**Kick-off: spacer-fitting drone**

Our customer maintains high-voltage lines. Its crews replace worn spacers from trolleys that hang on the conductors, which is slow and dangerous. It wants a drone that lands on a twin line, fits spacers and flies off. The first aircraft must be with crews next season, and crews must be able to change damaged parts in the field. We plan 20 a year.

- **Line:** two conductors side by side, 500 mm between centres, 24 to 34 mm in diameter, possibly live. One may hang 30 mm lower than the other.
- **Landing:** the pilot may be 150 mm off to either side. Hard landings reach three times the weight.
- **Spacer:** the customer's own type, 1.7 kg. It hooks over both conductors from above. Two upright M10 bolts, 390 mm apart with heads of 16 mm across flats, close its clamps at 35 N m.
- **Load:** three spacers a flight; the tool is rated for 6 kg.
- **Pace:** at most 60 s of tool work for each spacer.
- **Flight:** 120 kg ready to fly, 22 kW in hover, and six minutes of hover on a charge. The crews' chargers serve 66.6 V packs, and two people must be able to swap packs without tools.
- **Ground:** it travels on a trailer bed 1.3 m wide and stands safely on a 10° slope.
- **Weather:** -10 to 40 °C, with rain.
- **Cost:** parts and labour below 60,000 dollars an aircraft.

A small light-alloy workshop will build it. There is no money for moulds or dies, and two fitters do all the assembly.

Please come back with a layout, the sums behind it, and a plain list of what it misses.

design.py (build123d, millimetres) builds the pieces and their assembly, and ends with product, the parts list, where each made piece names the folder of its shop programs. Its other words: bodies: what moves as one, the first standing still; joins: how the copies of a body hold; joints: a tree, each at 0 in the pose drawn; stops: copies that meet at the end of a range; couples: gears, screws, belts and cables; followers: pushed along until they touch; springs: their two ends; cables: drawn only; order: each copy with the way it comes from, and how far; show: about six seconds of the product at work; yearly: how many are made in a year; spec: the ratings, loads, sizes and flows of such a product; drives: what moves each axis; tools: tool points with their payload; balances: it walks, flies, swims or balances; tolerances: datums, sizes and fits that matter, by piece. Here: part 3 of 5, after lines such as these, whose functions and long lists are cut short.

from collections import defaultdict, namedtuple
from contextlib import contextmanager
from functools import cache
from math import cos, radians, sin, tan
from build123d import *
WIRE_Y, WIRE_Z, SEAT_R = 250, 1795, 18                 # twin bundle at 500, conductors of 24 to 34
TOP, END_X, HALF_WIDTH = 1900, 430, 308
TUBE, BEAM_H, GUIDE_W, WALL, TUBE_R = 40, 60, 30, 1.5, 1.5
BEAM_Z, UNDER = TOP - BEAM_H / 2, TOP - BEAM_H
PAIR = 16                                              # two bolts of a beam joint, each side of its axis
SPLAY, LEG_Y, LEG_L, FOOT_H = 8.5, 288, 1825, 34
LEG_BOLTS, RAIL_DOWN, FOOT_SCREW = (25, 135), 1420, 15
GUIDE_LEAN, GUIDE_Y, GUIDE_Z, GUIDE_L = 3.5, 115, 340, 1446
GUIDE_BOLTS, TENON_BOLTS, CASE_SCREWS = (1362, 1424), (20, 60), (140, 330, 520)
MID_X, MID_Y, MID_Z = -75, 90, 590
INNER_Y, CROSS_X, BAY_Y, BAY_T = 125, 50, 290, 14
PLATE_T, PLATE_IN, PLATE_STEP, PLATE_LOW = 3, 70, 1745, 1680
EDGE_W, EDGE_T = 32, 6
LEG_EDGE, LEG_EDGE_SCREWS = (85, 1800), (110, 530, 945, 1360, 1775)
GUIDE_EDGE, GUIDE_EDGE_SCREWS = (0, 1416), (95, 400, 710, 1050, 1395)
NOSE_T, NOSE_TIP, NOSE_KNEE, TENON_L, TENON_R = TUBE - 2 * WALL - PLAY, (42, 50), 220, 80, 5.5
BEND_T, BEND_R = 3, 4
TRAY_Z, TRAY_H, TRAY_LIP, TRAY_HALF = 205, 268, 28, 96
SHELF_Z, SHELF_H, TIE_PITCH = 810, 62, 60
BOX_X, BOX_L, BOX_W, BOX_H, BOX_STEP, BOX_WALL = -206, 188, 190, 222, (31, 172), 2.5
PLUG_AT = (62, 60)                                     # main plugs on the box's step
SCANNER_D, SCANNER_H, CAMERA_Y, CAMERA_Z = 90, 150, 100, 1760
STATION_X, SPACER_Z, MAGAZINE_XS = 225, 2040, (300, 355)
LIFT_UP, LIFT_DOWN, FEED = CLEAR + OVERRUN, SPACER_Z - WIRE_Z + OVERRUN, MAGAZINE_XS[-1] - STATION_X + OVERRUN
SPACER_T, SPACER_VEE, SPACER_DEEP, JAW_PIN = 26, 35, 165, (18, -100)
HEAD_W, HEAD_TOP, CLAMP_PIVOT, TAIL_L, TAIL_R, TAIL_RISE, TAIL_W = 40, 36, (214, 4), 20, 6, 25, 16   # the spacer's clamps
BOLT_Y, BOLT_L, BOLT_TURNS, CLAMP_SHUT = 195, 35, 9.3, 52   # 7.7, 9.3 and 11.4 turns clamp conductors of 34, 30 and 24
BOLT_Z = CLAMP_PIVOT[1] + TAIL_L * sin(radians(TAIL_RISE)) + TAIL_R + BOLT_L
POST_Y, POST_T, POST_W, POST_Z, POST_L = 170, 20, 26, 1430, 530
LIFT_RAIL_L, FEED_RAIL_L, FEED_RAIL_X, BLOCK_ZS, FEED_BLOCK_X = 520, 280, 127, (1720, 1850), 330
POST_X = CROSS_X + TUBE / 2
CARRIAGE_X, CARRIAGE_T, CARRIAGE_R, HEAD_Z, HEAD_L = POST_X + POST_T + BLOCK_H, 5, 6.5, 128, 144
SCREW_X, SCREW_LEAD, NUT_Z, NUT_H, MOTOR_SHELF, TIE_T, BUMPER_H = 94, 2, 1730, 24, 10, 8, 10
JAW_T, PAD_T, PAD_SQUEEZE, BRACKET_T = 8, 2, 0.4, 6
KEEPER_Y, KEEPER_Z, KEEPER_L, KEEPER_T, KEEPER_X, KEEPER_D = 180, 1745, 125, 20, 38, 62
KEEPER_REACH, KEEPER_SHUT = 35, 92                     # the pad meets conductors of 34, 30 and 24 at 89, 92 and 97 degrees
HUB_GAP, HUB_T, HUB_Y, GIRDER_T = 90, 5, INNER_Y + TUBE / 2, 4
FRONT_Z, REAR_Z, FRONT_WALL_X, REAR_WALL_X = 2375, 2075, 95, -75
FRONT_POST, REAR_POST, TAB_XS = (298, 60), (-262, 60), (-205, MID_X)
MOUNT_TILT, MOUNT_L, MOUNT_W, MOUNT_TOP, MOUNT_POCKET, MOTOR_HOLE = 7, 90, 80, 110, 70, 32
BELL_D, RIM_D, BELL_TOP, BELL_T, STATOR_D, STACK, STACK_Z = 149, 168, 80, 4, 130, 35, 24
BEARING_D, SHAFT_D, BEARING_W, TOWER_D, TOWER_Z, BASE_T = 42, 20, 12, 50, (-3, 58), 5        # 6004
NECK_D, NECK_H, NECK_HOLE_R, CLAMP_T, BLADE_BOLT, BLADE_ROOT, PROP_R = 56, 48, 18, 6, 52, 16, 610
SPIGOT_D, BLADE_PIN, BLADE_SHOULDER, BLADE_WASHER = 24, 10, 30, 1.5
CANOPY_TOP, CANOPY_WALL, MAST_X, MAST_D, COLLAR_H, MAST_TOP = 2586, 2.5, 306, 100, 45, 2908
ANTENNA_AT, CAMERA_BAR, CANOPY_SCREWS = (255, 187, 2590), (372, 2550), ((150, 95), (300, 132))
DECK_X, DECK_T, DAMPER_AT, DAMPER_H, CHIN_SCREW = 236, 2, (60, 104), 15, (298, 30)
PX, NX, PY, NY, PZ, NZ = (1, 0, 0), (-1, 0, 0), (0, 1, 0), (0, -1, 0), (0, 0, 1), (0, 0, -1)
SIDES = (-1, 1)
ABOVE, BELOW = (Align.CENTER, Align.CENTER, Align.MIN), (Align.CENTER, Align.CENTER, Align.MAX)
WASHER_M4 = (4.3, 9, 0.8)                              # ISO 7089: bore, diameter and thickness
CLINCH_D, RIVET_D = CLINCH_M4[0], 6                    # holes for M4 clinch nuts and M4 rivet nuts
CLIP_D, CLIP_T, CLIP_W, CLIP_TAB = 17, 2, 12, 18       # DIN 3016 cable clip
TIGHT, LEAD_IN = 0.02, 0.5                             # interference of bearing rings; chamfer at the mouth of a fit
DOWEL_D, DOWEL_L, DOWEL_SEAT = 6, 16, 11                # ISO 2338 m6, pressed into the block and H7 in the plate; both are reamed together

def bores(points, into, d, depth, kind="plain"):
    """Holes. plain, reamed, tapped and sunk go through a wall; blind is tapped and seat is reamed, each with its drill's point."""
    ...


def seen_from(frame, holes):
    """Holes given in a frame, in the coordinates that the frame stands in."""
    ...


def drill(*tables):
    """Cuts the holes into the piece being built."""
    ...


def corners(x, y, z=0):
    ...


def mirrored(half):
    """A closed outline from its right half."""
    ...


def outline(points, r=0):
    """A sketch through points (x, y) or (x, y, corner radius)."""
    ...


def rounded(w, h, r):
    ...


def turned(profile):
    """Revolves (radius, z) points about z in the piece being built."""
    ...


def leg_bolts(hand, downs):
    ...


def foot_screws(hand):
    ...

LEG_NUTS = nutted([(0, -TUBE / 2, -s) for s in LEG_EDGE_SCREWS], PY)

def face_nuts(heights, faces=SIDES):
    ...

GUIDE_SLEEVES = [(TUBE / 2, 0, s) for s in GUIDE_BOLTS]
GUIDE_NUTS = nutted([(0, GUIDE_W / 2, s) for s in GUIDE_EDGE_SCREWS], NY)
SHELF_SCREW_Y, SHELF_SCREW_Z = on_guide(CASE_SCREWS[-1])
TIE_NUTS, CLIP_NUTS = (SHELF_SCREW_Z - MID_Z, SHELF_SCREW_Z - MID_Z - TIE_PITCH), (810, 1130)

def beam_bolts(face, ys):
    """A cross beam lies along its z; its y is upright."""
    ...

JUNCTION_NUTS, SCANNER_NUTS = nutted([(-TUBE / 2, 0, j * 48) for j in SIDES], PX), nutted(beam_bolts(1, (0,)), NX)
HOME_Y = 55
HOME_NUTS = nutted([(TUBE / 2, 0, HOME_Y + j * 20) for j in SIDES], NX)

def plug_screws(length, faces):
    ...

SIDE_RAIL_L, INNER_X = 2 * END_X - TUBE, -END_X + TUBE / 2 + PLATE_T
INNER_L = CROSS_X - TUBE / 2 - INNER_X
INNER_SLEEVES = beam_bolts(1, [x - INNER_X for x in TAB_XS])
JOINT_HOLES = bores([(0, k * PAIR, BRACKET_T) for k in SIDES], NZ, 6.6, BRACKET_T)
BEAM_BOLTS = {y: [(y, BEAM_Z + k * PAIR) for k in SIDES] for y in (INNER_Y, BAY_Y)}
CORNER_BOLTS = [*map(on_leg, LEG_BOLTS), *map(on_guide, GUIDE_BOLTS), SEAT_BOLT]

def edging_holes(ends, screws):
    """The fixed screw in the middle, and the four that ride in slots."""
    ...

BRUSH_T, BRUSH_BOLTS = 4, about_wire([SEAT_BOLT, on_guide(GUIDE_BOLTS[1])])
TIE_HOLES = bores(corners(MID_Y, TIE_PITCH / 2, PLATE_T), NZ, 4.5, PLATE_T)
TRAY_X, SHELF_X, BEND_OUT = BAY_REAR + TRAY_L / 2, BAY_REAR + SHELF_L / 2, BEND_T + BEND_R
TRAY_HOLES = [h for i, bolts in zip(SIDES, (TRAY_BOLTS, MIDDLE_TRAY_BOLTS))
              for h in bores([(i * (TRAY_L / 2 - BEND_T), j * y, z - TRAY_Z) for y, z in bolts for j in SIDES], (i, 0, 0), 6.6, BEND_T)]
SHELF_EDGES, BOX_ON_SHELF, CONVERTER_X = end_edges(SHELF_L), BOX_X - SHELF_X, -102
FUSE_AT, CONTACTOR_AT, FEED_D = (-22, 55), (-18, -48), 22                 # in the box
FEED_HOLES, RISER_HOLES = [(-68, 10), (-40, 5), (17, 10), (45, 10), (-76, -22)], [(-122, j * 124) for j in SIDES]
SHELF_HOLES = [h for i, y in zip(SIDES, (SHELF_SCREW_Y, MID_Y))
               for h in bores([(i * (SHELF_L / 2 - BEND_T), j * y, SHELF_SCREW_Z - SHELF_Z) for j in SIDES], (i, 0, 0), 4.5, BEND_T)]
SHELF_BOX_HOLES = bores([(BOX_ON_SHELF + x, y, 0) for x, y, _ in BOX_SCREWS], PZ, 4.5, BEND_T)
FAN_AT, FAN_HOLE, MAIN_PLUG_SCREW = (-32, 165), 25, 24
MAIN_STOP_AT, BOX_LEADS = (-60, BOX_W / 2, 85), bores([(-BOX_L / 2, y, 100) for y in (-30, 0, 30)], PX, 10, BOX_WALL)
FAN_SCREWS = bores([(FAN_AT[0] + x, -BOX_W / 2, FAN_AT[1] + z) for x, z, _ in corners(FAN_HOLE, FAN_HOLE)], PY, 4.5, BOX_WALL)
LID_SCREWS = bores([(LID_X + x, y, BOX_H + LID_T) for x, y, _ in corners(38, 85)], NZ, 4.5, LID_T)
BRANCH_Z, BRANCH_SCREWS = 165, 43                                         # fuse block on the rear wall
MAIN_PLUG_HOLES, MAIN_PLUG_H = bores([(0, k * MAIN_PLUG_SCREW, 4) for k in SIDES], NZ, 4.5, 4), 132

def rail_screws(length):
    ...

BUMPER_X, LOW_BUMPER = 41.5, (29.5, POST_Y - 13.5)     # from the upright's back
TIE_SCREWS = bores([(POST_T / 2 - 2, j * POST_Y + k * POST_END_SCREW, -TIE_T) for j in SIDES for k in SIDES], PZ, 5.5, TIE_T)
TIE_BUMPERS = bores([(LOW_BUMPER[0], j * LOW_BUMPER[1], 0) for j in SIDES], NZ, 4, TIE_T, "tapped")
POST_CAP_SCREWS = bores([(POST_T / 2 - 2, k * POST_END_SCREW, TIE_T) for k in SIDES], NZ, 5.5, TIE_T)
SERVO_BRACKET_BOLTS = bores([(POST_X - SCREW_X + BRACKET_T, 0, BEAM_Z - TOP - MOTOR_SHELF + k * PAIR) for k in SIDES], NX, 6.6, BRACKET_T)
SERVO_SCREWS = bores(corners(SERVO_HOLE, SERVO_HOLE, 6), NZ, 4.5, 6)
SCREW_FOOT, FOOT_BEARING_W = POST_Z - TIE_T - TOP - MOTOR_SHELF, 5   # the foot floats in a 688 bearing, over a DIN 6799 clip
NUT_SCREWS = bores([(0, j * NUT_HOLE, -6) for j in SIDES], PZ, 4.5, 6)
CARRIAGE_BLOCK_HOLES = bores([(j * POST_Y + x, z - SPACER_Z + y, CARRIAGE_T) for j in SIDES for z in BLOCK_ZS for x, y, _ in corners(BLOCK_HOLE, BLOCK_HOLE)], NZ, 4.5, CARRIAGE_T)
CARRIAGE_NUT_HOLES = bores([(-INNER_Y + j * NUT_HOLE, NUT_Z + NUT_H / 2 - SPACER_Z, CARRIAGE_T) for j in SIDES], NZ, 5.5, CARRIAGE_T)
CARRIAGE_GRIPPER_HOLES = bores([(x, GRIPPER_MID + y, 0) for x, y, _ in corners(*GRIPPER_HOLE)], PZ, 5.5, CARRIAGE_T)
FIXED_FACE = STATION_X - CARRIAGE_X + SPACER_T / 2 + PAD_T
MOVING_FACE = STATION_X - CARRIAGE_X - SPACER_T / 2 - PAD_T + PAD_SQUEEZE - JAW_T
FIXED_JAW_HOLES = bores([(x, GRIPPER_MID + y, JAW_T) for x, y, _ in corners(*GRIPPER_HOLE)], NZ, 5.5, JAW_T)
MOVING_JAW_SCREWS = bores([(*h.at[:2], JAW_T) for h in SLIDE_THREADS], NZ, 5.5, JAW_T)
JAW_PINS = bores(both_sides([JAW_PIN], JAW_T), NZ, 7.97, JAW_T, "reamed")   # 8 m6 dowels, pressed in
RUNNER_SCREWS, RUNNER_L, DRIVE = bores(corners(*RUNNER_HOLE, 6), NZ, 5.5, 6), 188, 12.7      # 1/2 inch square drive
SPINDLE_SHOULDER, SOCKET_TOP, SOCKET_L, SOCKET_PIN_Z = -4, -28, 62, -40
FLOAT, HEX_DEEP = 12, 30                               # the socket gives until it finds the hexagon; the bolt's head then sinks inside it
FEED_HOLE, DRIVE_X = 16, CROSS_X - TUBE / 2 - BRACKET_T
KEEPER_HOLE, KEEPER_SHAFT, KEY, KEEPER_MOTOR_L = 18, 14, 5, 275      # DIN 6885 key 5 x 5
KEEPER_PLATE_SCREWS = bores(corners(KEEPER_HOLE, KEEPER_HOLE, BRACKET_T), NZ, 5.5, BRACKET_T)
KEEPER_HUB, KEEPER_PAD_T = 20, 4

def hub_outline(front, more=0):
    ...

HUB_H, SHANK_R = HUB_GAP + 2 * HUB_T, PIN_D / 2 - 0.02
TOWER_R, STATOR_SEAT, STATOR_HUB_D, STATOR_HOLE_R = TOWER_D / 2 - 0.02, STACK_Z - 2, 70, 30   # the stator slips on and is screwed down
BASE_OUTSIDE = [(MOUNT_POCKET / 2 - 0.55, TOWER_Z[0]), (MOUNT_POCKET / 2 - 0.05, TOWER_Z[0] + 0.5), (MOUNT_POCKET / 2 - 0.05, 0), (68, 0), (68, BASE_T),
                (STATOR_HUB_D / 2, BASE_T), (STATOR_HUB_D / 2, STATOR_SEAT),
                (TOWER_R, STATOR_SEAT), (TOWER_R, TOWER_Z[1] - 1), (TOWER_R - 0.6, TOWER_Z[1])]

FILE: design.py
HOUSING_R, JOURNAL_R, LAND_R = (BEARING_D - 1.5 * TIGHT) / 2, (SHAFT_D + TIGHT / 2) / 2, 18.5   # P7, which grips to 80 C, and k5; C3 bearings, set in retaining compound
BASE_INSIDE = [(HOUSING_R + 0.5, TOWER_Z[1]), (HOUSING_R, TOWER_Z[1] - 0.5), (HOUSING_R, TOWER_Z[1] - BEARING_W), (LAND_R, TOWER_Z[1] - BEARING_W),
               (LAND_R, TOWER_Z[0] + BEARING_W), (HOUSING_R, TOWER_Z[0] + BEARING_W), (HOUSING_R, TOWER_Z[0] + 0.5), (HOUSING_R + 0.5, TOWER_Z[0])]
BASE_SCREWS, LEAD_R = bores(corners(MOTOR_HOLE, MOTOR_HOLE, BASE_T), NZ, 6.6, BASE_T), 56
LEAD_HOLES = bores([(-LEAD_R * cos(radians(a)), LEAD_R * sin(radians(a)), BASE_T) for a in (-22, 0, 22)], NZ, 16, BASE_T)
BASE_VENTS = [h for a in range(0, 360, 90) for h in seen_from(Rot(0, 0, a), LEAD_HOLES)]
STATOR_SCREWS = [h for a in range(0, 360, 90) for h in seen_from(Rot(0, 0, a), bores([(STATOR_HOLE_R, 0, STACK_Z + STACK)], NZ, 5.5, STACK_Z + STACK - STATOR_SEAT))]
STATOR_TAPS = bores([(*h.at[:2], STATOR_SEAT) for h in STATOR_SCREWS], NZ, 5, 10, "blind")


@cache
def make_motor_base():
    with BuildPart() as base:
        turned(BASE_OUTSIDE + BASE_INSIDE)
        drill(BASE_SCREWS, BASE_VENTS, STATOR_TAPS)
    return base.part


@cache
def make_stator():   # 36 wound teeth on a spoked hub
    with BuildPart() as stator:
        with BuildSketch(Plane.XY.offset(STACK_Z)):
            Circle(48)
            Circle(43, mode=Mode.SUBTRACT)
            with PolarLocations(39, 6):
                Rectangle(10, 5)
            with PolarLocations((STATOR_D - 0.4) / 2 - 9, 36):
                Rectangle(18, 4)
        extrude(amount=STACK)
        with Locations((0, 0, STACK_Z + STACK / 2)):
            with PolarLocations(55.5, 36):
                Box(14, 7.6, STACK + 9)
        turned([(TOWER_D / 2, STATOR_SEAT), (STATOR_HUB_D / 2, STATOR_SEAT), (STATOR_HUB_D / 2, STACK_Z + STACK), (TOWER_D / 2, STACK_Z + STACK)])
        drill(STATOR_SCREWS)
    return stator.part


RING_D, RING_Z = 144, (STACK_Z - 1, STACK_Z + STACK + 1)


@cache
def make_magnet_ring():   # 42 magnets in a steel yoke
    with BuildPart() as ring:
        with BuildSketch(Plane.XY.offset(RING_Z[0])):
            Circle(RING_D / 2)
            Circle(RING_D / 2 - 3, mode=Mode.SUBTRACT)
            with PolarLocations(STATOR_D / 2 + 2.7, 42):
                Rectangle(4, 8)
        extrude(amount=RING_Z[1] - RING_Z[0])
    return ring.part


BELL_LOW, BELL_ROOF, GROOVE = 8, BELL_TOP - BELL_T, (69, 76)
BELL_OUTSIDE = [(BELL_D / 2, BELL_LOW), (BELL_D / 2, 62), (RIM_D / 2 - 2, 66), (RIM_D / 2 - 2, GROOVE[0]), (BELL_D / 2, GROOVE[0]), (BELL_D / 2, GROOVE[1]),
                (RIM_D / 2, GROOVE[1]), (RIM_D / 2, BELL_TOP - 1), (RIM_D / 2 - 1, BELL_TOP)]
BELL_INSIDE = [(SHAFT_D / 2, BELL_TOP), (SHAFT_D / 2, BELL_ROOF), (RING_D / 2 - 1.5, BELL_ROOF), (RING_D / 2 - 1.5, RING_Z[1]), (RING_D / 2 + 0.05, RING_Z[1]),
               (RING_D / 2 + 0.05, BELL_LOW + 0.5), (RING_D / 2 + 0.55, BELL_LOW)]


def neck_holes(z, d, depth, kind="plain"):
    return bores([(NECK_HOLE_R * cos(radians(a)), NECK_HOLE_R * sin(radians(a)), z) for a in range(45, 360, 90)], NZ, d, depth, kind)


BELL_HOLES = neck_holes(BELL_TOP, 6.6, BELL_T) + [h for a in range(0, 360, 10) for h in seen_from(Rot(0, 0, a), bores([(BELL_D / 2, 0, sum(GROOVE) / 2)], NX, 6, 6))]


@cache
def make_motor_bell():
    with BuildPart() as bell:
        turned(BELL_OUTSIDE + BELL_INSIDE)
        drill(BELL_HOLES)
    return bell.part


SHAFT_FLANGE, SHAFT_TIP, SHAFT_TOP, JOURNAL_END, PILOT_R = BELL_ROOF - 8, -29, BELL_TOP + 6, TOWER_Z[0] + 0.5, SHAFT_D / 2 - 0.02
SHAFT_PROFILE = [(0, SHAFT_TIP), (7, SHAFT_TIP), (8, SHAFT_TIP + 1), (8, JOURNAL_END), (JOURNAL_R - 0.5, JOURNAL_END), (JOURNAL_R, JOURNAL_END + 0.5), (JOURNAL_R, TOWER_Z[1]),
                 (12.5, TOWER_Z[1]), (12.5, SHAFT_FLANGE), (24.5, SHAFT_FLANGE), (24.5, BELL_ROOF), (PILOT_R, BELL_ROOF), (PILOT_R, SHAFT_TOP - 0.5), (PILOT_R - 0.5,
                  SHAFT_TOP), (0, SHAFT_TOP)]
SHAFT_BORE = bores([(0, 0, SHAFT_TOP)], NZ, 10, SHAFT_TOP - SHAFT_TIP)
SHAFT_HOLES = neck_holes(BELL_ROOF, 6, BELL_ROOF - SHAFT_FLANGE, "tapped")


@cache
def make_rotor_shaft():   # M16 x 1.5 tip
    with BuildPart() as shaft:
        turned(SHAFT_PROFILE)
        drill(SHAFT_BORE, SHAFT_HOLES)
    return shaft.part


THRUST_WASHER = (16.2, 25, 4)                          # carries the lift from the nut to the inner ring
SPACER_TUBE = (25, 2, TOWER_Z[1] - TOWER_Z[0] - 2 * BEARING_W)


@cache
def make_bearing_spacer():
    d, wall, length = SPACER_TUBE
    with BuildPart() as spacer:
        Cylinder(d / 2, length, align=ABOVE)
        Hole(d / 2 - wall)
    return spacer.part


BLADE_GAP = BLADE_ROOT + 2 * BLADE_WASHER
HUB_STACK, NECK_SPIGOT = BLADE_GAP + 2 * CLAMP_T, SPIGOT_D / 2 - 0.015   # the spigot centres both clamps on the motor
NECK_PROFILE = [(SHAFT_D / 2, 0.5), (SHAFT_D / 2 + 0.5, 0), (NECK_D / 2 - 0.5, 0), (NECK_D / 2, 0.5), (NECK_D / 2, 26), (NECK_D / 2 - 3, 32), (NECK_D / 2 - 3, NECK_H),
                (NECK_SPIGOT, NECK_H), (NECK_SPIGOT, NECK_H + HUB_STACK - 0.5), (NECK_SPIGOT - 0.5, NECK_H + HUB_STACK), (SHAFT_D / 2, NECK_H + HUB_STACK)]
NECK_HOLES = [h._replace(into=PZ) for h in neck_holes(0, 6.6, NECK_H)]


@cache
def make_rotor_neck():
    with BuildPart() as neck:
        turned(NECK_PROFILE)
        drill(NECK_HOLES)
    return neck.part


CLAMP_SCREWS, BLADE_BOLTS = neck_holes(CLAMP_T, 6.6, CLAMP_T), bores([(i * BLADE_BOLT, 0, CLAMP_T) for i in SIDES], NZ, BLADE_PIN, CLAMP_T, "reamed")
CLAMP_BORE = bores([(0, 0, CLAMP_T)], NZ, SPIGOT_D, CLAMP_T, "reamed")


@cache
def make_blade_clamp():
    with BuildPart() as clamp:
        extrude(outline([*mirrored([(20, -29, 30), (BLADE_BOLT + 19, -18, 15), (BLADE_BOLT + 19, 18, 15), (20, 29, 30)])]), CLAMP_T)
        drill(CLAMP_SCREWS, BLADE_BOLTS, CLAMP_BORE)
    return clamp.part


CLAMP_SPACER_D, CLAMP_SPACER_HOLES = NECK_D - 6, neck_holes(BLADE_GAP, 6.6, BLADE_GAP) + bores([(0, 0, BLADE_GAP)], NZ, SPIGOT_D + 0.5, BLADE_GAP)


@cache
def make_clamp_spacer():
    with BuildPart() as spacer:
        Cylinder(CLAMP_SPACER_D / 2, BLADE_GAP, align=ABOVE)
        drill(CLAMP_SPACER_HOLES)
    return spacer.part


@cache
def make_blade_screw():   # ISO 7379, 10 x 30 with M8: only its ground shoulder is in shear; that ends inside the lower clamp, so the nut squeezes the washers
    r = BLADE_PIN / 2 - 0.02
    with BuildPart() as screw:
        turned([(0, 7), (7.5, 7), (8, 6.5), (8, 0), (r, 0), (r, -BLADE_SHOULDER), (4, -BLADE_SHOULDER), (4, -BLADE_SHOULDER - 13), (0, -BLADE_SHOULDER - 13)])
        key_socket(5, 7, 4)
    return screw.part


AEROFOIL = [(0.45, 0), (0.38, 0.62), (0.15, 1), (-0.2, 0.74), (-0.55, 0)]   # leading to trailing edge, in chords and thicknesses
BLADE_ROWS = [(22, 30, 12, 0), (80, 72, 13, 15), (140, 104, 12, 20), (220, 110, 10, 17), (310, 97, 8, 13), (400, 78, 6, 10), (490, 56, 4, 8),
              (PROP_R - BLADE_BOLT - 1, 26, 2.5, 7)]   # from the bolt: span, chord, thickness, pitch angle


@cache
def make_ccw_blade():
    with BuildPart() as blade:
        for span, chord, thick, angle in BLADE_ROWS:
            with BuildSketch(Plane.YZ.offset(span)):
                with BuildLine():
                    for camber in (0.5, -0.5) if span < 50 else (0.7, -0.3):
                        Spline([Vector(chord * u, thick * camber * v).rotate(Axis.Z, angle) for u, v in AEROFOIL])
                make_face()
        loft()
        extrude(Plane.XY.offset(-BLADE_ROOT / 2) * outline([(-20, -20, 19), (28, -20, 1), (28, 20, 1), (-20, 20, 19)]), BLADE_ROOT)
        drill(bores([(0, 0, BLADE_ROOT / 2)], NZ, BLADE_PIN + 0.02, BLADE_ROOT))
    return blade.part

@cache
def make_cw_blade():
    with BuildPart() as blade:
        add(mirror(make_ccw_blade(), Plane.XZ, mode=Mode.PRIVATE))
    return blade.part


# ---------------------------------------------------------------- canopy, mast, avionics

DECK_FLOOR = FRONT_Z + HUB_GAP / 2 + HUB_T
CANOPY_CENTRE, CANOPY_HALF = (240, 0, 2430), (150, 235, CANOPY_TOP - 2430)
CANOPY_BODY = [(182, 55, CANOPY_TOP), (255, 88, CANOPY_TOP), (325, 72, CANOPY_TOP), (358, 42, CANOPY_TOP),
               (108, 55, 2522), (150, 130, 2540), (262, 200, 2510), (318, 165, 2512), (362, 72, 2505),
               (62, 68, 2430), (128, 198, 2435), (255, 250, 2420), (324, 205, 2434), (364, 125, 2442),
               (128, 198, 2355), (257, 232, 2312), (312, 205, 2315), (335, 150, 2310), (352, 70, 2275), (75, 60, 2355)]
CANOPY_BEAK = [(352, 45, 2560), (377, 78, 2492), (402, 53, 2412), (372, 66, 2266), (335, 66, 2266), (345, 105, 2420), (300, 60, 2500)]


def facets(points, inset, centre=CANOPY_CENTRE, half=CANOPY_HALF):
    drawn_in = lambda p: [c + (v - c) * (1 - inset / h) for v, c, h in zip(p, centre, half)]
    with BuildPart() as hull:
        ConvexPolyhedron([drawn_in((x, j * y, z)) for x, y, z in points for j in SIDES])
    return hull.part


def canopy_skin(inset):
    with BuildPart() as skin:
        add(facets(CANOPY_BODY, inset))
        add(facets(CANOPY_BEAK, inset))
    return skin.part


MAST_SCREW, MAST_PAD, CAMERA_SCREW_Y, CAMERA_PAD = 27, 8, 40, 20
MAST_SCREWS = bores([(MAST_X + x, y, CANOPY_TOP - MAST_PAD) for x, y, _ in corners(MAST_SCREW, MAST_SCREW)], PZ, 4.5, MAST_PAD)
CAMERA_BAR_SCREWS = bores([(CAMERA_BAR[0] - CAMERA_PAD, j * CAMERA_SCREW_Y, CAMERA_BAR[1]) for j in SIDES], PX, 4.5, CAMERA_PAD)
CANOPY_FEET = bores([(x, j * y, DECK_FLOOR + 4) for x, y in CANOPY_SCREWS for j in SIDES], NZ, 4.5, 4)


@cache
def make_left_canopy():   # in two bonded halves
    skin, room, deep = canopy_skin(0), canopy_skin(CANOPY_WALL), canopy_skin(10)
    clear = hub_outline(True, 2)
    with BuildPart() as posts:
        with Locations([(*p, DECK_FLOOR) for p in CANOPY_SCREWS]):
            Cylinder(7.5, CANOPY_TOP - DECK_FLOOR, align=ABOVE)
        with Locations((MAST_X, 0, CANOPY_TOP)):
            Box(MAST_D + 10, 2 * MAST_D, MAST_PAD, align=BELOW)   # pad under the mast
        add(canopy_skin(1), mode=Mode.INTERSECT)
    with BuildPart() as seam:
        add(canopy_skin(1))
        add(deep, mode=Mode.SUBTRACT)
        with Locations(CANOPY_CENTRE):
            Box(600, 6, 600, mode=Mode.INTERSECT)
    with BuildPart() as canopy:
        add(skin)
        add(room, mode=Mode.SUBTRACT)
        add(seam.part)
        extrude(Plane.XY.offset(DECK_FLOOR + 1) * clear, -200, mode=Mode.SUBTRACT)
        add(posts.part)
        with Locations(ANTENNA_AT):
            Cylinder(24, 96, align=BELOW)
        with Locations((CAMERA_BAR[0] - CAMERA_PAD / 2, 0, CAMERA_BAR[1])):
            Box(CAMERA_PAD, 2 * CAMERA_SCREW_Y + 24, 36)
        with Locations(Location((378, 76, 2452), (-18, -15, 0))):
            Box(40, 7, 56, mode=Mode.SUBTRACT)           # air inlet beside the beak
        drill(MAST_SCREWS, CAMERA_BAR_SCREWS, CANOPY_FEET, bores([h.at for h in CANOPY_FEET], PZ, 10, 170), bores([ANTENNA_AT], NZ, 16.5, 4),
              bores([(*ANTENNA_AT[:2], ANTENNA_AT[2] - 4)], NZ, 42, 94), bores([(MAST_X, 0, CANOPY_TOP)], NZ, 20, 12),
              bores([(CAMERA_BAR[0], 18, CAMERA_BAR[1])], NX, 10, CAMERA_PAD))
        split(bisect_by=Plane.XZ, keep=Keep.BOTTOM)
    return canopy.part


@cache
def make_right_canopy():
    with BuildPart() as canopy:
        add(mirror(make_left_canopy(), Plane.XZ, mode=Mode.PRIVATE))
    return canopy.part


CHIN_TOP, CHIN_CENTRE, CHIN_HALF = FRONT_Z - HUB_H / 2, (318, 0, 2270), (45, 110, 55)
CHIN = [(276, 105, CHIN_TOP), (308, 135, CHIN_TOP), (350, 70, CHIN_TOP), (276, 100, 2268), (312, 126, 2270), (358, 58, 2268), (282, 58, 2218), (318, 76, 2222), (346, 40, 2224)]
CHIN_SCREWS = bores([(CHIN_SCREW[0], j * CHIN_SCREW[1], CHIN_TOP - 4) for j in SIDES], PZ, 4.5, 4)


@cache
def make_chin():   # closes the nose from below, ahead of the tool's path
    with BuildPart() as posts:
        with Locations([(*h.at[:2], CHIN_TOP) for h in CHIN_SCREWS]):
            Cylinder(7.5, 120, align=BELOW)
        add(facets(CHIN, 1, CHIN_CENTRE, CHIN_HALF), mode=Mode.INTERSECT)
    with BuildPart() as chin:
        add(facets(CHIN, 0, CHIN_CENTRE, CHIN_HALF))
        add(facets(CHIN, CANOPY_WALL, CHIN_CENTRE, CHIN_HALF), mode=Mode.SUBTRACT)
        with Locations((0, 0, CHIN_TOP - 5)):
            Box(1000, 1000, 10, align=ABOVE, mode=Mode.SUBTRACT)
        with BuildPart(mode=Mode.SUBTRACT):
            add(canopy_skin(-2))
            extrude(Plane.XY.offset(CHIN_TOP) * hub_outline(True), -200, mode=Mode.SUBTRACT)
        add(posts.part)
        with Locations([(*h.at[:2], CHIN_TOP) for h in CHIN_SCREWS]):
            Cylinder(7.5, 4, align=BELOW)
        drill(CHIN_SCREWS, bores([h.at for h in CHIN_SCREWS], NZ, 10, 120))
    return chin.part


SPIGOT_H, MAST_WALL = 16, 2.5
RADAR_SCREWS = bores([(0, j * 22, COLLAR_H + SPIGOT_H - 4) for j in SIDES], PZ, 4.5, 4)
MAST_SIDE_SCREWS = [h for a in (60, 180, 300) for h in seen_from(Rot(0, 0, a), bores([(MAST_D / 2, 0, SPIGOT_H / 2 - 1)], NX, 4.5, MAST_WALL + 1))]


@cache
def make_mast_collar():
    r, spigot, top = MAST_D / 2, MAST_D / 2 - MAST_WALL - 0.2, COLLAR_H + SPIGOT_H
    with BuildPart() as collar:
        turned([(r - 5, 0), (r - 2, 0), (r - 2, COLLAR_H - 12), (r + 1, COLLAR_H - 8), (r + 1, COLLAR_H), (spigot, COLLAR_H), (spigot, top - 1), (spigot - 1, top),
                (10, top), (10, top - 4), (r - 16, top - 4), (r - 16, COLLAR_H), (r - 5, COLLAR_H - 12)])
        with Locations(corners(MAST_SCREW, MAST_SCREW)):
            Cylinder(9, 16, align=ABOVE)
        drill(RADAR_SCREWS, bores(corners(MAST_SCREW, MAST_SCREW), PZ, 3.3, 14), [h._replace(d=3.3, depth=17) for h in seen_from(Pos(0, 0, COLLAR_H), MAST_SIDE_SCREWS)])
    return collar.part


@cache
def make_radome():
    r, top = MAST_D / 2, MAST_TOP - CANOPY_TOP - COLLAR_H
    with BuildPart() as radome:
        turned([(r - MAST_WALL, 0), (r, 0), (r, top, 12), (0, top), (0, top - MAST_WALL), (r - MAST_WALL, top - MAST_WALL, 12 - MAST_WALL)])
        drill(MAST_SIDE_SCREWS)
    return radome.part


RADAR_THREADS = bores([(0, j * 22, 0) for j in SIDES], PZ, 4, 10, "tapped")


@cache
def make_radar():
    with BuildPart() as radar:
        Cylinder(34, 45, align=ABOVE)
        Box(62, 16, 230, align=ABOVE)
        drill(RADAR_THREADS)
    return radar.part


@cache
def make_antenna():
    with BuildPart() as antenna:
        turned([(0, -16), (8, -16), (8, 0), (20, 0), (18, 62, 5), (0, 62)])
    return antenna.part


CAMERA_BAR_THREADS = bores([(0, j * CAMERA_SCREW_Y, 0) for j in SIDES], PX, 4, 12, "tapped")


@cache
def make_stereo_camera():
    with BuildPart() as camera:
        extrude(Plane.YZ * rounded(190, 46, 18), 30)
        with Locations([Plane((30, y, 0), z_dir=PX) for y in (-70, 0, 70)]):
            Cylinder(14, 4, align=ABOVE)
            Cylinder(9, 8, mode=Mode.SUBTRACT)
        drill(CAMERA_BAR_THREADS)
    return camera.part


SCANNER_SCREWS = bores([(0, k * PAIR, 5) for k in SIDES], NZ, 4.5, 5)


@cache
def make_scanner():
    """Hangs on the front beam: y up, z forward."""
    r, top = SCANNER_D / 2, BEAM_H / 2 - 4
    with BuildPart() as scanner:
        revolve(Pos(0, 0, r + 3) * outline([(0, top), (r, top, 6), (r, -40), (r - 3, -43), (r - 3, top - SCANNER_H, 30), (0, top - SCANNER_H)]), Axis((0, 0, r + 3), PY))
        extrude(rounded(60, 2 * top, 6), 16)
        drill(SCANNER_SCREWS, bores([h.at for h in SCANNER_SCREWS], PZ, 10, SCANNER_D))
    return scanner.part


CAMERA_LUG = 45
SEAT_CAMERA_SCREWS = {k: bores([(j * 15, k * CAMERA_LUG, 5) for j in SIDES], NZ, 4.5, 5) for k in SIDES}


@cache
def make_seat_camera():   # a lug at each end, so that it hangs either way round and looks at its own conductor
    with BuildPart() as camera:
        extrude(rounded(44, 2 * CAMERA_LUG + 14, 5), 5)
        extrude(rounded(64, 66, 8), 52)
        with Locations(Plane((32, 0, 26), z_dir=PX)):
            Cylinder(16, 18, align=ABOVE)
        drill(*SEAT_CAMERA_SCREWS.values())
    return camera.part


SWITCH_L = 96


@cache
def make_seat_switch():
    with BuildPart() as switch:
        turned([(0, 0), (5.5, 0), (6, 0.5), (6, SWITCH_L), (0, SWITCH_L)])
    return switch.part


@cache
def make_damper():
    with BuildPart() as damper:
        turned([(0, -6), (2, -6), (2, 0), (7.5, 0), (6, DAMPER_H / 2), (7.5, DAMPER_H), (2, DAMPER_H), (2, DAMPER_H - 8), (0, DAMPER_H - 8)])
    return damper.part


LUG_REACH, LUG_T, STUD_H = 8, 5, 14
AERIAL_AT, AERIAL_D, AERIAL_H = (24, 20), 10, 75       # the radio's two aerials stand beside its fan, under the nylon canopy
# Cased units with two lugs: length, width, height, and what stands on top
UNITS = {"Flight controller": (70, 50, 24, "ports"), "Radio": (72, 54, 26, "fan"), "CAN hub": (72, 50, 16, "ports"), "Satellite receiver": (56, 40, 16, "ports"),
         "Tool converter": (200, 84, 135, "fins"), "Avionics converter": (200, 76, 85, "ports"), "Main fuse": (90, 36, 40, "studs"), "Main contactor": (66, 62, 64, "studs"),
         "Vision computer": (126, 160, 20, "ports"), "Tool contactor": (50, 46, 22, "studs"), "Terminal block": (50, 60, 20, "ports"), "Home switch": (24, 20, 46, ""),
         "Junction box": (80, 50, 24, "ports"), "Branch fuses": (2 * (BRANCH_SCREWS - LUG_REACH), 40, 24, "ports")}
AVIONICS = {"Flight controller": (-28, 0, 90), "Satellite receiver": (42, 0, 90), "Radio": (0, 80, 0), "CAN hub": (0, -78, 0)}   # x, y and turn on the deck


def unit_screws(name):
    return bores([(i * (UNITS[name][0] / 2 + LUG_REACH), 0, LUG_T) for i in SIDES], NZ, 4.5, LUG_T)


@cache
def make_unit(name):
    length, width, height, top = UNITS[name]
    with BuildPart() as unit:
        extrude(rounded(length + 4 * LUG_REACH - 4, 14, 5), LUG_T)
        extrude(rounded(length, width, 4), height)
        with Locations((0, 0, height)):
            if top == "fins":
                with GridLocations(14, 1, 13, 1):
                    Box(9, width, 60, align=BELOW, mode=Mode.SUBTRACT)
            if top == "fan":
                Cylinder(20, 6, align=BELOW, mode=Mode.SUBTRACT)
                Cylinder(8, 7, align=BELOW)
                with Locations([(j * AERIAL_AT[0], -j * AERIAL_AT[1]) for j in SIDES]):
                    Cylinder(AERIAL_D / 2, AERIAL_H, align=ABOVE)
            if top == "studs":
                with GridLocations(length / 2, 1, 2, 1):
                    Cylinder(7, STUD_H, align=ABOVE)
            if top == "ports":
                with GridLocations(length / 4, width - 16, 3, 2):
                    Box(10, 6, 5, align=BELOW, mode=Mode.SUBTRACT)
        drill(unit_screws(name))
    return unit.part


DECK_SCREWS = bores(corners(*DAMPER_AT, DECK_T), NZ, 4.5, DECK_T)
DECK_CLINCHES = bores([h.at for name, (x, y, turn) in AVIONICS.items() for h in seen_from(Pos(x, y, -LUG_T) * Rot(0, 0, turn), unit_screws(name))], PZ, CLINCH_D, DECK_T, "reamed")
DECK_HOLES = DECK_SCREWS + DECK_CLINCHES


@cache
def make_deck():
    with BuildPart() as deck:
        extrude(rounded(2 * DAMPER_AT[0] + 18, 2 * DAMPER_AT[1] + 18, 9), DECK_T)
        drill(DECK_HOLES)
    return deck.part


# ---------------------------------------------------------------- standard parts

CAP_HEADS = {4: (7, 3), 5: (8.5, 4), 6: (10, 5), 10: (16, 8)}          # ISO 4762: head, key
BUTTON_HEADS = {3: (5.7, 1.65, 2), 4: (7.6, 2.2, 2.5), 5: (9.5, 2.75, 3), 6: (10.5, 3.3, 4)}   # ISO 7380: head, height, key
NUTS = {4: (7, 3.2, 5), 5: (8, 4.7, 6.2), 6: (10, 5.2, 7), 8: (13, 6.8, 9.2), 10: (16, 8.4, 11.4), 12: (18, 10.8, 14),
        16: (24, 14.8, 19.6)}   # ISO 10511: across flats, hexagon, height


def key_socket(key, top, depth):
    with BuildSketch(Plane.XY.offset(top)) as hexagon:
        RegularPolygon(key / 2, 6, major_radius=False)
    extrude(hexagon.sketch, -depth, mode=Mode.SUBTRACT)


@cache
def make_cap_screw(d, length):
    head, key = CAP_HEADS[d]
    with BuildPart() as screw:
        turned([(0, -length), (d / 2, -length), (d / 2, 0), (head / 2, 0), (head / 2, 0.9 * d), (0.45 * head, d), (0, d)])
        key_socket(key, d, 0.55 * d)
    return screw.part


@cache
def make_button_screw(d, length):
    head, high, key = BUTTON_HEADS[d]
    with BuildPart() as screw:
        turned([(0, -length), (d / 2, -length), (d / 2, 0), (head / 2, 0), (head / 2, 0.15 * high), (0.42 * head, 0.5 * high), (0.65 * key, high), (0, high)])
        key_socket(key, high, 0.6 * high)
    return screw.part


@cache
def make_sunk_screw():
    with BuildPart() as screw:
        turned([(0, -16), (2, -16), (2, -2.48), (4.48, 0), (0, 0)])
        key_socket(2.5, 0, 1.8)
    return screw.part


@cache
def make_edging_screw():   # stands on the end of its shoulder
    with BuildPart() as screw:
        turned([(0, -10), (2, -10), (2, 0), (3, 0), (3, 4), (5, 4), (5, 5.8), (0, 5.8)])
        key_socket(2.5, 5.8, 2.5)
    return screw.part


@cache
def make_tapping_screw(length):
    with BuildPart() as screw:
        turned([(0, -length), (0.4, -length), (2.1, 3.4 - length), (2.1, 0), (4, 0), (4, 2), (2.6, 3.5), (0, 3.5)])
    return screw.part


@cache
def make_pin(d, length, align=ABOVE):
    with BuildPart() as pin:
        Cylinder(d / 2, length, align=align)
        chamfer(pin.edges().filter_by(GeomType.CIRCLE), d / 10)
    return pin.part


@cache
def make_nut(d, thin=False):
    flats, hexagon, high = (NUTS[d][0], d / 2, d / 2) if thin else NUTS[d]
    with BuildPart() as nut:
        with BuildSketch():
            RegularPolygon(flats / 2, 6, major_radius=False)
        extrude(amount=hexagon)
        Cylinder(0.45 * flats, high, align=ABOVE)
        Hole(d / 2)
    return nut.part


@cache
def make_ring(inner, outer, width, align=ABOVE):
    with BuildPart() as ring:
        Cylinder(outer / 2, width, align=align)
        Hole(inner / 2)
    return ring.part


@cache
def make_clinch_nut(d, shank, body, high):
    with BuildPart() as nut:
        turned([(d / 2, -0.9), (shank / 2, -0.9), (shank / 2, 0), (body / 2, 0), (body / 2, high), (d / 2, high)])
    return nut.part


RIVET_THREAD = (3.5, 9.5)


@cache
def make_rivet_nut():   # the bulge that setting raises behind the wall is left out
    r, (start, end) = RIVET_D / 2, RIVET_THREAD
    with BuildPart() as nut:
        turned([(2.3, 0), (r + 0.5, 0), (r, -0.5), (r, -end), (2, -end), (2, -start), (2.3, -start)])
    return nut.part


@cache
def make_e_clip():
    with BuildPart() as clip:
        with BuildSketch():
            Circle(6)
            Circle(3, mode=Mode.SUBTRACT)
            Rectangle(6, 5.3, align=(Align.MIN, Align.CENTER), mode=Mode.SUBTRACT)
        extrude(amount=0.7)
    return clip.part


CLIP_Z, CLIP_SCREW = CLIP_D / 2 + CLIP_T, bores([(0, CLIP_TAB, 3)], NZ, 4.5, 3)


@cache
def make_cable_clip():
    with BuildPart() as clip:
        with BuildSketch(Plane.YZ):
            Rectangle(CLIP_TAB + 6, 3, align=(Align.MIN, Align.MIN))
            with Locations((0, CLIP_Z)):
                Circle(CLIP_Z)
                Circle(CLIP_D / 2, mode=Mode.SUBTRACT)
        extrude(amount=CLIP_W / 2, both=True)
        drill(CLIP_SCREW)
    return clip.part


@cache
def make_cable_bush(d, length):   # its barb behind the wall is left out
    with BuildPart() as bush:
        turned([(d / 2 - 1.5, 1.5), (d / 2 + 1.5, 1.5), (d / 2 + 1.5, 0), (d / 2, 0), (d / 2, -length), (d / 2 - 1.5, -length)])
    return bush.part


@cache
def make_gland():
    with BuildPart() as gland:
        turned([(4.5, -8), (8, -8), (8, 0), (10.5, 0), (10.5, 3.5), (7.6, 3.5), (7.6, 5.5), (10.6, 5.5), (10.6, 19), (7.6, 25), (4.5, 25)])
    return gland.part


@cache
def make_power_gland():   # M20 x 1.5
    with BuildPart() as gland:
        turned([(6.5, -9), (10, -9), (10, 0), (13.2, 0), (13.2, 4), (9.6, 4), (9.6, 6), (13.2, 6), (13.2, 21), (9.6, 28), (6.5, 28)])
    return gland.part


# ---------------------------------------------------------------- where each copy stands, in the order of assembly
# Screws in tapped holes and rivet nuts go in with medium thread locker; through bolts have lock nuts.

places, bodies, joins, order, joints, drives, stops, couples, followers, springs = defaultdict(list), {"frame": []}, [], [], [], [], [], [], [], []
now = {"body": "frame", "steps": order}
HOME = Location()


def point(at, *p):
    return [round(v, 3) for v in (at * Pos(*p)).position]


def axis(at, way=PZ):
    return [round(v, 5) for v in (at * Pos(way)).position - at.position]


def across(x, way=1, y=0, z=0):
    """A plate that stands across the line: its y up, its z along way * x."""
    return Plane((x, y, z), x_dir=(0, way, 0), z_dir=(way, 0, 0)).location


def along(x, y, z, side=1):
    """A bar along the line: its z forward, its x toward that side."""
    return Plane((x, y, z), x_dir=(0, side, 0), z_dir=PX).location


def facing(side):
    return Rot(0, 0, 0 if side > 0 else 180)


def copy_of(piece, at, body=None):
    places[piece].append(at)
    name = f"{piece}-{len(places[piece])}"
    bodies.setdefault(body or now["body"], []).append(name)
    return name


def step(names, way, travel):
    now["steps"].append({"put": names, "from": list(way), "travel": travel})
    return names


def put(piece, at, way, travel=80, to=None, by=None, body=None):
    name, = step([copy_of(piece, at, body)], way, travel)
    if to:
        joins.append([name, to, by])
    return name


def unit(parts, way, travel):
    """The fixed and the moving parts of a bought unit go in together."""
    return step([copy_of(*part) for part in parts], way, travel)


def fasten(piece, at, holes, travel=None, through=0):
    """A fastener in each hole, from its mouth; with through, a nut that far behind it."""
    sets = defaultdict(list)
    for hole in holes:
        seat = at * Plane(Vector(hole.at) + Vector(hole.into) * through, z_dir=Vector(hole.into) * (1 if through else -1)).location
        sets[tuple(axis(seat))].append(copy_of(piece, seat))
    return [name for way, names in sets.items() for name in step(names, way, travel or 20 + int(piece.rpartition("x")[2]))]


def bolt(piece, at, holes, grip, d=6):
    fasten(piece, at, holes)
    fasten(f"Lock nut M{d}", at, holes, 25, grip)


def sleeves(at, points, into):
    fasten("Crush sleeve", at, bores(points, into, 0, 0), TUBE + 10)


@contextmanager
def group(name, way=None, travel=0, path=None):
    outer, now["steps"] = now["steps"], []
    yield
    outer += [{"group": name, "steps": now["steps"]}, {"put": ["@" + name]} | ({"path": path} if path else {"from": list(way), "travel": travel})]
    now["steps"] = outer


@contextmanager
def moving(body):
    outer, now["body"] = now["body"], body
    yield
    now["body"] = outer


def joint(name, kind, on, at, way, **more):
    joints.append({"name": name, "type": kind, "on": on, "moves": name, "at": list(at), "axis": list(way), **more})


def cased(name, at, screw="Cap screw M4x10", nuts_behind=0):
    put(name, at, axis(at))
    fasten(screw, at, unit_screws(name), UNITS[name][2] + 30)
    if nuts_behind:
        fasten("Lock nut M4", at, unit_screws(name), 20, LUG_T + nuts_behind)


def pressed(piece, at, holes, into, through=0):
    joins.extend([name, into, "press"] for name in fasten(piece, at, holes, 20, through))


def dowels(at, holes, into):
    """Driven in flush."""
    pressed("Dowel 6x16", at, [h._replace(at=tuple(Vector(h.at) + Vector(h.into) * DOWEL_L)) for h in holes], into)


def rivet_nuts(at, holes, into):
    joins.extend([name, into, "crimp"] for name in fasten("Rivet nut M4", at, holes, 20))


def joint_plate(at):
    put("Joint plate", at, axis(at))
    fasten("Cap screw M6x60", at, JOINT_HOLES)


def wear_strip(piece, at, way, fixed, sliding):
    put(piece, at, way)
    fasten("Sunk screw M4x16", at, fixed)
    fasten("Edging screw", at, sliding, 30)


def washers(at, holes):
    """Lays an M4 washer on each hole, and gives the holes as they start from the washers."""
    fasten("Washer M4", at, holes, 20)
    return [h._replace(at=tuple(Vector(h.at) - Vector(h.into) * WASHER_M4[2])) for h in holes]


def cable_clip(at, screw, washer=False):
    put("Cable clip", at, axis(at), 30)
    fasten(screw, at, washers(at, CLIP_SCREW) if washer else CLIP_SCREW)


def bearing(size, at, way, housing, inner_body):
    inner, outer = unit([(f"Bearing {size} inner", at, inner_body), (f"Bearing {size} outer", at)], way, 30)
    joins.append([outer, housing, "press"])
    return inner


HANDS = {-1: "right", 1: "left"}
leg_at = lambda i, j: Pos(i * END_X, j * LEG_Y, UNDER) * facing(j) * Rot(SPLAY, 0, 0)
guide_at = lambda i, j: Pos(i * END_X, j * GUIDE_Y, GUIDE_Z) * facing(j) * Rot(-GUIDE_LEAN, 0, 0)
beam_at = lambda x, i: Plane((x, 0, BEAM_Z), x_dir=(i, 0, 0), z_dir=(0, -i, 0)).location
frame_bolts = lambda x, points, way: bores([(x, y, z) for y, z in points], (way, 0, 0), 0, 0)
rail_joint = lambda i, j: leg_at(i, j) * Plane((i * j * TUBE / 2, 0, -RAIL_DOWN), x_dir=PY, z_dir=(i * j, 0, 0)).location
guide_clip = lambda j, up: Plane((MID_X - TUBE / 2, j * (MID_Y - CLIP_TAB), MID_Z + up), x_dir=(0, 0, j), z_dir=NX).location
on_side = lambda j, points: [(j * y, z) for y, z in points]


def end_frame(i):
    """One M: beam, legs, guides, seats, corner plates, nose, edgings and feet."""
    x, out, beam = i * END_X, (i, 0, 0), beam_at(i * END_X, i)
    put("Nose", across(x), NZ)
    for j in SIDES:
        guide = guide_at(i, j)
        with group(f"guide {len(places['Guide']) + 1}", axis(guide), 120):
            rivet_nuts(guide, GUIDE_NUTS + (face_nuts(CASE_SCREWS) if i > 0 else face_nuts(CASE_SCREWS[-1:], (j,))), put("Guide", guide, out))
            strip = guide * Pos(0, GUIDE_W / 2 + EDGE_T / 2, GUIDE_EDGE[0])
            wear_strip("Guide edging", strip, out, *edging_holes(GUIDE_EDGE, GUIDE_EDGE_SCREWS))
            sleeves(guide, GUIDE_SLEEVES, NX)
    rivet_nuts(beam, (SCANNER_NUTS + JUNCTION_NUTS) * (i > 0), put("End beam", beam, PZ))
    joined, single = (BAY_Y, INNER_Y)[::i]
    sleeves(beam, beam_bolts(1, (-joined, joined)) + [(TUBE / 2, PAIR, j * single) for j in SIDES], NX)
    for j in SIDES:
        leg, hand = leg_at(i, j), i * j
        rivet_nuts(leg, LEG_NUTS, put("Right leg" if hand > 0 else "Left leg", leg, NZ))
        sleeves(leg, leg_bolts(hand, (*LEG_BOLTS, RAIL_DOWN - PAIR, RAIL_DOWN + PAIR)), (-hand, 0, 0))
        put("Foot", leg * Pos(0, 0, -LEG_L) * facing(hand), axis(leg, NZ))
        fasten("Tapping screw 4.2x13", leg, foot_screws(hand))
        strip = leg * Pos(0, -TUBE / 2 - EDGE_T / 2, -LEG_EDGE[0]) * Rot(180, 0, 0)
        wear_strip("Leg edging", strip, out, *edging_holes(LEG_EDGE, LEG_EDGE_SCREWS))
        put("Wire seat", across(x, j, j * WIRE_Y, WIRE_Z), out)
        for k in SIDES:
            put("Corner plate", across(x + k * (TUBE + PLATE_T) / 2, j, j * WIRE_Y, WIRE_Z), (k, 0, 0))
        put("Bonding brush", across(x - i * (FACE + BRUSH_T / 2), j, j * WIRE_Y, WIRE_Z), (-i, 0, 0))
        bolt("Cap screw M6x55", HOME, frame_bolts(x + i * FACE, on_side(j, [*CORNER_BOLTS[:3], BEAM_BOLTS[single][1]]), -i), 2 * FACE)
        bolt("Cap screw M6x60", HOME, frame_bolts(x + i * FACE, on_side(j, CORNER_BOLTS[3:]), -i), 2 * FACE + BRUSH_T)
        put("Seat switch", Pos(x, j * WIRE_Y, WIRE_Z + SEAT_R + 1), PZ, 120)
        put("Thin nut M12", Pos(x, j * WIRE_Y, TOP), PZ, 25)


def plugged(piece, at, length, holes, way, travel):
    """A beam with a tapped plug in each end."""
    with group(f"{piece} {len(places[piece]) + 1}", way, travel):
        put(piece, at, PZ)
        put("Beam plug", at, NX)
        put("Beam plug", at * Pos(0, 0, length) * Rot(180, 0, 0), PX)
        fasten("Button screw M5x10", at, holes)


FACE = TUBE / 2 + PLATE_T
end_frame(-1)
for j in SIDES:
    beam, guide = along(INNER_X, j * INNER_Y, BEAM_Z, j), Pos(MID_X, j * MID_Y, MID_Z) * facing(j)
    plugged("Inner beam", beam, INNER_L, plug_screws(INNER_L, SIDES), PX, 100)
    sleeves(beam, INNER_SLEEVES, NX)
    fasten("Cap screw M6x60", HOME, frame_bolts(-END_X - FACE, on_side(j, BEAM_BOLTS[INNER_Y]), 1))
    rivet_nuts(guide, face_nuts(TIE_NUTS, (j,)) + face_nuts(TIE_NUTS[:1] + CLIP_NUTS, (-j,)), put("Middle guide", guide, NZ, 100))
    for up in CLIP_NUTS:
        cable_clip(guide_clip(j, up), "Button screw M4x12")
    put("Guide plug", guide * Pos(0, 0, BEAM_Z - MID_Z), PZ)
    put("Girder", Plane((0, j * (HUB_Y + GIRDER_T / 2), 0), x_dir=PX, z_dir=NY).location, (0, j, 0), 300)
    tab = lambda x: bores([(x, j * (HUB_Y + GIRDER_T), BEAM_Z + k * PAIR) for k in SIDES], (0, -j, 0), 0, 0)
    bolt("Cap screw M6x55", HOME, tab(TAB_XS[0]), GIRDER_T + TUBE)
    fasten("Cap screw M6x70", HOME, tab(TAB_XS[1]))

# battery bay
put("Middle nose", across(MID_X), NZ, 120)
bolt("Button screw M6x50", HOME, frame_bolts(MID_X - TUBE / 2, [(j * MID_Y, MID_Z + s) for j in SIDES for s in TENON_BOLTS], 1), TUBE)
tie = across(MID_X + TUBE / 2, 1, 0, SHELF_SCREW_Z - TIE_PITCH / 2)
put("Guide tie", tie, PX)
fasten("Button screw M4x12", tie, TIE_HOLES)
tray, shelf, box = Pos(TRAY_X, 0, TRAY_Z), Pos(SHELF_X, 0, SHELF_Z), Pos(BOX_X, 0, SHELF_Z + BEND_T)
with group("battery tray", NY, 400):
    put("Battery mat", tray * Pos(0, 0, BEND_T), PZ, 300, put("Battery tray", tray, NY), "glue")
bolt("Button screw M6x55", tray, TRAY_HOLES[:4], BEND_T + TUBE)
bolt("Button screw M6x50", tray, TRAY_HOLES[4:], BEND_T + NOSE_T)
name = put("Shelf", shelf, NY, 400)
pressed("Cable bush 22", box, bores([(*p, 0) for p in FEED_HOLES + RISER_HOLES], NZ, 0, 0), name)
fasten("Button screw M4x12", shelf, SHELF_HOLES)
tool_converter, avionics_converter = shelf * Pos(CONVERTER_X, 0, BEND_T) * Rot(0, 0, 90), shelf * Pos(CONVERTER_X, 0, 0) * Rot(180, 0, 90)
fuse, contactor = box * Pos(FUSE_AT), box * Pos(CONTACTOR_AT)
put("Avionics converter", avionics_converter, NZ, 30)
cased("Tool converter", tool_converter, "Cap screw M4x20", BEND_T + LUG_T)
cased("Main fuse", fuse, "Cap screw M4x16", BEND_T)
cased("Main contactor", contactor, "Cap screw M4x16", BEND_T)
with group("power box", PZ, 250):
    pressed("Cable bush 10", box, BOX_LEADS, put("Power box", box, PZ))
    put("Fan", box * Plane((FAN_AT[0], BOX_WALL - BOX_W / 2, FAN_AT[1]), x_dir=PX, z_dir=PY).location, NZ, 220)
    bolt("Button screw M4x25", box, FAN_SCREWS, BOX_WALL + 15, 4)
    branch_fuses = box * Plane((BOX_WALL - BOX_L / 2, 0, BRANCH_Z), x_dir=PY, z_dir=PX).location
    put("Branch fuses", branch_fuses, PX, 40)
    bolt("Cap screw M4x16", branch_fuses, [h._replace(at=(*h.at[:2], -BOX_WALL), into=PZ) for h in unit_screws("Branch fuses")], BOX_WALL + LUG_T, 4)
    main_stop = box * Plane(MAIN_STOP_AT, z_dir=PY).location
    put("Stop button", main_stop, PY)
    put("Thin nut M16", main_stop * Pos(0, 0, -BOX_WALL) * Rot(180, 0, 0), NY, 40)
    for j, piece in zip(SIDES, ("Plus plug", "Minus plug")):
        plug = box * Pos(PLUG_AT[0], j * PLUG_AT[1], BOX_STEP[1])
        put(piece, plug, PZ)
        fasten("Tapping screw 4.2x13", plug, MAIN_PLUG_HOLES)
fasten("Tapping screw 4.2x13", shelf, SHELF_BOX_HOLES)
put("Power lid", box, PZ, 30)
fasten("Tapping screw 4.2x19", box, LID_SCREWS)

# middle beam, keepers and lift
middle = beam_at(CROSS_X, 1)
rivet_nuts(middle, HOME_NUTS + JUNCTION_NUTS, put("Middle beam", middle, PX))
sleeves(middle, beam_bolts(1, (-INNER_Y, INNER_Y)), NX)
sleeves(middle, beam_bolts(-1, (-BAY_Y, -POST_Y, POST_Y, BAY_Y)), PX)
servo = Pos(SCREW_X, -INNER_Y, TOP + MOTOR_SHELF)
put("Servo bracket", servo, PX)
fasten("Cap screw M6x60", servo, SERVO_BRACKET_BOLTS)
joint_plate(across(POST_X, 1, INNER_Y, BEAM_Z))
home_switch = across(POST_X, 1, -HOME_Y, BEAM_Z)
cased("Home switch", home_switch, "Cap screw M4x16")
cased("Junction box", across(CROSS_X - TUBE / 2, -1, 0, BEAM_Z), "Cap screw M4x16")
lower_blocks, upper_blocks = [], []
for j in SIDES:
    keeper, drive = f"{HANDS[j]} keeper", across(DRIVE_X, 1, j * KEEPER_Y, KEEPER_Z)
    with group(keeper, NZ, 250):
        case, shaft = unit([("Keeper motor", drive), ("Keeper shaft", drive, keeper)], NX, 80)
        put("Keeper plug", drive * Pos(0, 0, -KEEPER_MOTOR_L) * Rot(180, 0, 0), NX)
        put("Keeper plate", across(DRIVE_X + BRACKET_T * (j < 0), j, j * KEEPER_Y, KEEPER_Z), PX)
        fasten("Button screw M5x16", drive, KEEPER_PLATE_SCREWS)
        with moving(keeper):
            arm = across(KEEPER_X + KEEPER_T / 2, j, j * KEEPER_Y, KEEPER_Z)
            name = put("Keeper arm", arm, PX)
            put("Set screw M5x10", arm * Pos(0, KEEPER_SHAFT / 2 + 2 + 10, 0) * Rot(-90, 0, 0), PZ, 30)
            put("Keeper pad", arm * Plane((KEEPER_REACH - KEEPER_PAD_T, -78, 0), x_dir=PY, z_dir=PX).location, (0, j, 0), 20, name, "glue")
    joint(keeper, "hinge", "frame", drive.position, (j, 0, 0), range=[0, 100])
    drives.append({"joint": keeper, "by": [case, shaft], "rated": 15, "peak": 25, "speed": 45})   # no brake: without power the conductor pushes it open
    upright, rail = Pos(POST_X + POST_T / 2, j * POST_Y, POST_Z), Plane((POST_X + POST_T, j * POST_Y, POST_Z), x_dir=PZ, z_dir=PX).location
    put("Upright", upright, PX)
    fasten("Cap screw M6x60", HOME, frame_bolts(DRIVE_X, [(j * POST_Y, BEAM_Z + k * PAIR) for k in SIDES], 1))
    put("Lift rail", rail, PX)
    fasten("Cap screw M4x20", rail, rail_screws(LIFT_RAIL_L))
    for blocks, z in zip((lower_blocks, upper_blocks), BLOCK_ZS):
        blocks.append(put("Lift block", rail * Pos(z - POST_Z, 0, 0), PZ, 300, body="lift"))
nut = Pos(SCREW_X, -INNER_Y, NUT_Z)
lift_case, lift_screw, lift_nut = unit([("Lift servo", servo), ("Ball screw", servo, "lift screw"), ("Ball nut", nut, "lift")], PX, 80)
fasten("Cap screw M4x16", servo, SERVO_SCREWS)
with moving("lift"):
    put("Nut bracket", nut, PX)
    fasten("Cap screw M4x16", nut, NUT_SCREWS)
tie = Pos(POST_X, 0, POST_Z)
with group("lift tie", NZ, 60):
    name = put("Lift tie", tie, NZ)
    bearing("688", Pos(SCREW_X, -INNER_Y, POST_Z - TIE_T), NZ, name, "lift screw")
    lower_bumpers = fasten("Bumper", tie, TIE_BUMPERS, 30)
fasten("Cap screw M5x16", tie, TIE_SCREWS)
put("E-clip 6", servo * Pos(0, 0, SCREW_FOOT - 1.28), NX, 20, lift_screw, "snap", "lift screw")

for j in SIDES:
    cap = Pos(POST_X, j * POST_Y, POST_Z + POST_L)
    with group(f"{HANDS[j]} upright cap", PZ, 30):
        put("Upright cap", cap, PZ)
        upper_bumper, = fasten("Bumper", cap, bores([(BUMPER_X, 0, 0)], PZ, 0, 0), 30)
    fasten("Cap screw M5x16", cap, POST_CAP_SCREWS)
joint("lift", "slide", "frame", (CARRIAGE_X, 0, SPACER_Z), PZ, range=[-LIFT_DOWN, LIFT_UP])
joint("lift screw", "hinge", "frame", servo.position, PZ)
couples.append({"follows": "lift screw", "drive": "lift", "ratio": -360 / SCREW_LEAD, "between": [lift_screw, lift_nut], "unit": True})
drives.append({"joint": "lift", "by": [lift_case, lift_screw], "rated": 500, "peak": 1500, "speed": 50, "brake": True})
stops += [{"joint": "lift", "at": -LIFT_DOWN, "between": [lower_blocks[1], lower_bumpers[1]]}, {"joint": "lift", "at": LIFT_UP, "between": [upper_blocks[1], upper_bumper]}]

# carriage with gripper, nut runners and the spacer that is fitted next
carriage, spacer = across(CARRIAGE_X, 1, 0, SPACER_Z), across(STATION_X, 1, 0, SPACER_Z)
runner_at = lambda j: Pos(STATION_X, j * BOLT_Y, SPACER_Z + HEAD_Z) * facing(j)
clamp_at = lambda x, j: across(x, j, j * CLAMP_PIVOT[0], SPACER_Z + CLAMP_PIVOT[1])


def spacer_unit(x, travel, way, working=False):
    """Body, two bolts and two jaws."""
    body = lambda j, what: f"{HANDS[j]} {what}" if working else None
    return unit([("Spacer", across(x, 1, 0, SPACER_Z), "spacer" if working else None), *[("Spacer bolt", Pos(x, j * BOLT_Y, SPACER_Z + BOLT_Z), body(j, "bolt")) for j in SIDES],
                 *[("Spacer jaw", clamp_at(x, j), body(j, "clamp")) for j in SIDES]], way, travel)


with moving("lift"):
    with group("carriage", PX, 200):
        put("Carriage", carriage, PX)
        gripper, slide = unit([("Gripper", carriage), ("Gripper slide", carriage, "gripper")], PX, 160)
        fasten("Button screw M5x14", carriage, CARRIAGE_GRIPPER_HOLES)
        with moving("gripper"):
            jaw = carriage * Pos(0, 0, MOVING_FACE)
            name = put("Moving jaw", jaw, PX, 120)
            fasten("Button screw M5x16", jaw, MOVING_JAW_SCREWS)
            for hole in JAW_PINS:
                put("Dowel 8x28", jaw * Pos(*hole.at[:2]), PX, 60, name, "press")
            jaw_pad = put("Jaw pad", jaw * Pos(0, JAW_PIN[1], JAW_T), PX, 60, name, "glue")
        working, *clamps = spacer_unit(STATION_X, 80, PX, working=True)
        with group("fixed jaw", PX, 60):
            jaw = carriage * Pos(0, 0, FIXED_FACE)
            name = put("Fixed jaw", jaw, PX)
            put("Jaw pad", jaw * Pos(0, JAW_PIN[1], -PAD_T), NX, 30, name, "glue")
        fasten("Button screw M5x16", jaw, FIXED_JAW_HOLES)
        for j, spacer_bolt, spacer_jaw in zip(SIDES, clamps[:2], clamps[2:]):
            runner, slider, at = f"{HANDS[j]} runner", f"{HANDS[j]} socket", runner_at(j)
            with group(runner, PZ, 120):
                case, spindle = unit([("Nut runner", at), ("Runner spindle", at, runner)], PZ, 80)
                spring = put("Socket spring", at * Pos(0, 0, SOCKET_TOP), NZ, 50, body=runner)
                socket = put("Bolt socket", at, NZ, 40, body=slider)
                pin = put("Spring pin", at * Pos(-12, 0, SOCKET_PIN_Z) * Rot(0, 90, 0), PX, 40, spindle, "press", runner)
            springs.append({"copy": spring, "from": [slider, point(at, 0, 0, SOCKET_TOP)], "to": [runner, point(at, 0, 0, SPINDLE_SHOULDER)]})
            stops += [{"joint": slider, "at": end, "between": [socket, pin]} for end in (0, FLOAT)]
            followers += [{"joint": f"{HANDS[j]} bolt", "between": [spacer_bolt, socket], "pushed": True},
                          {"joint": f"{HANDS[j]} clamp", "between": [spacer_jaw, spacer_bolt], "toward": -1}]
            bolt("Cap screw M5x20", at, RUNNER_SCREWS, 6 + CARRIAGE_T, 5)
            joint(runner, "hinge", "lift", at.position, NZ)
            joint(slider, "slide", runner, at.position, PZ, range=[0, FLOAT])
            drives.append({"joint": runner, "by": [case, spindle], "rated": 40, "peak": 60, "speed": 300})
    fasten("Cap screw M4x10", carriage, washers(carriage, CARRIAGE_BLOCK_HOLES))
    fasten("Button screw M5x14", carriage, CARRIAGE_NUT_HOLES)
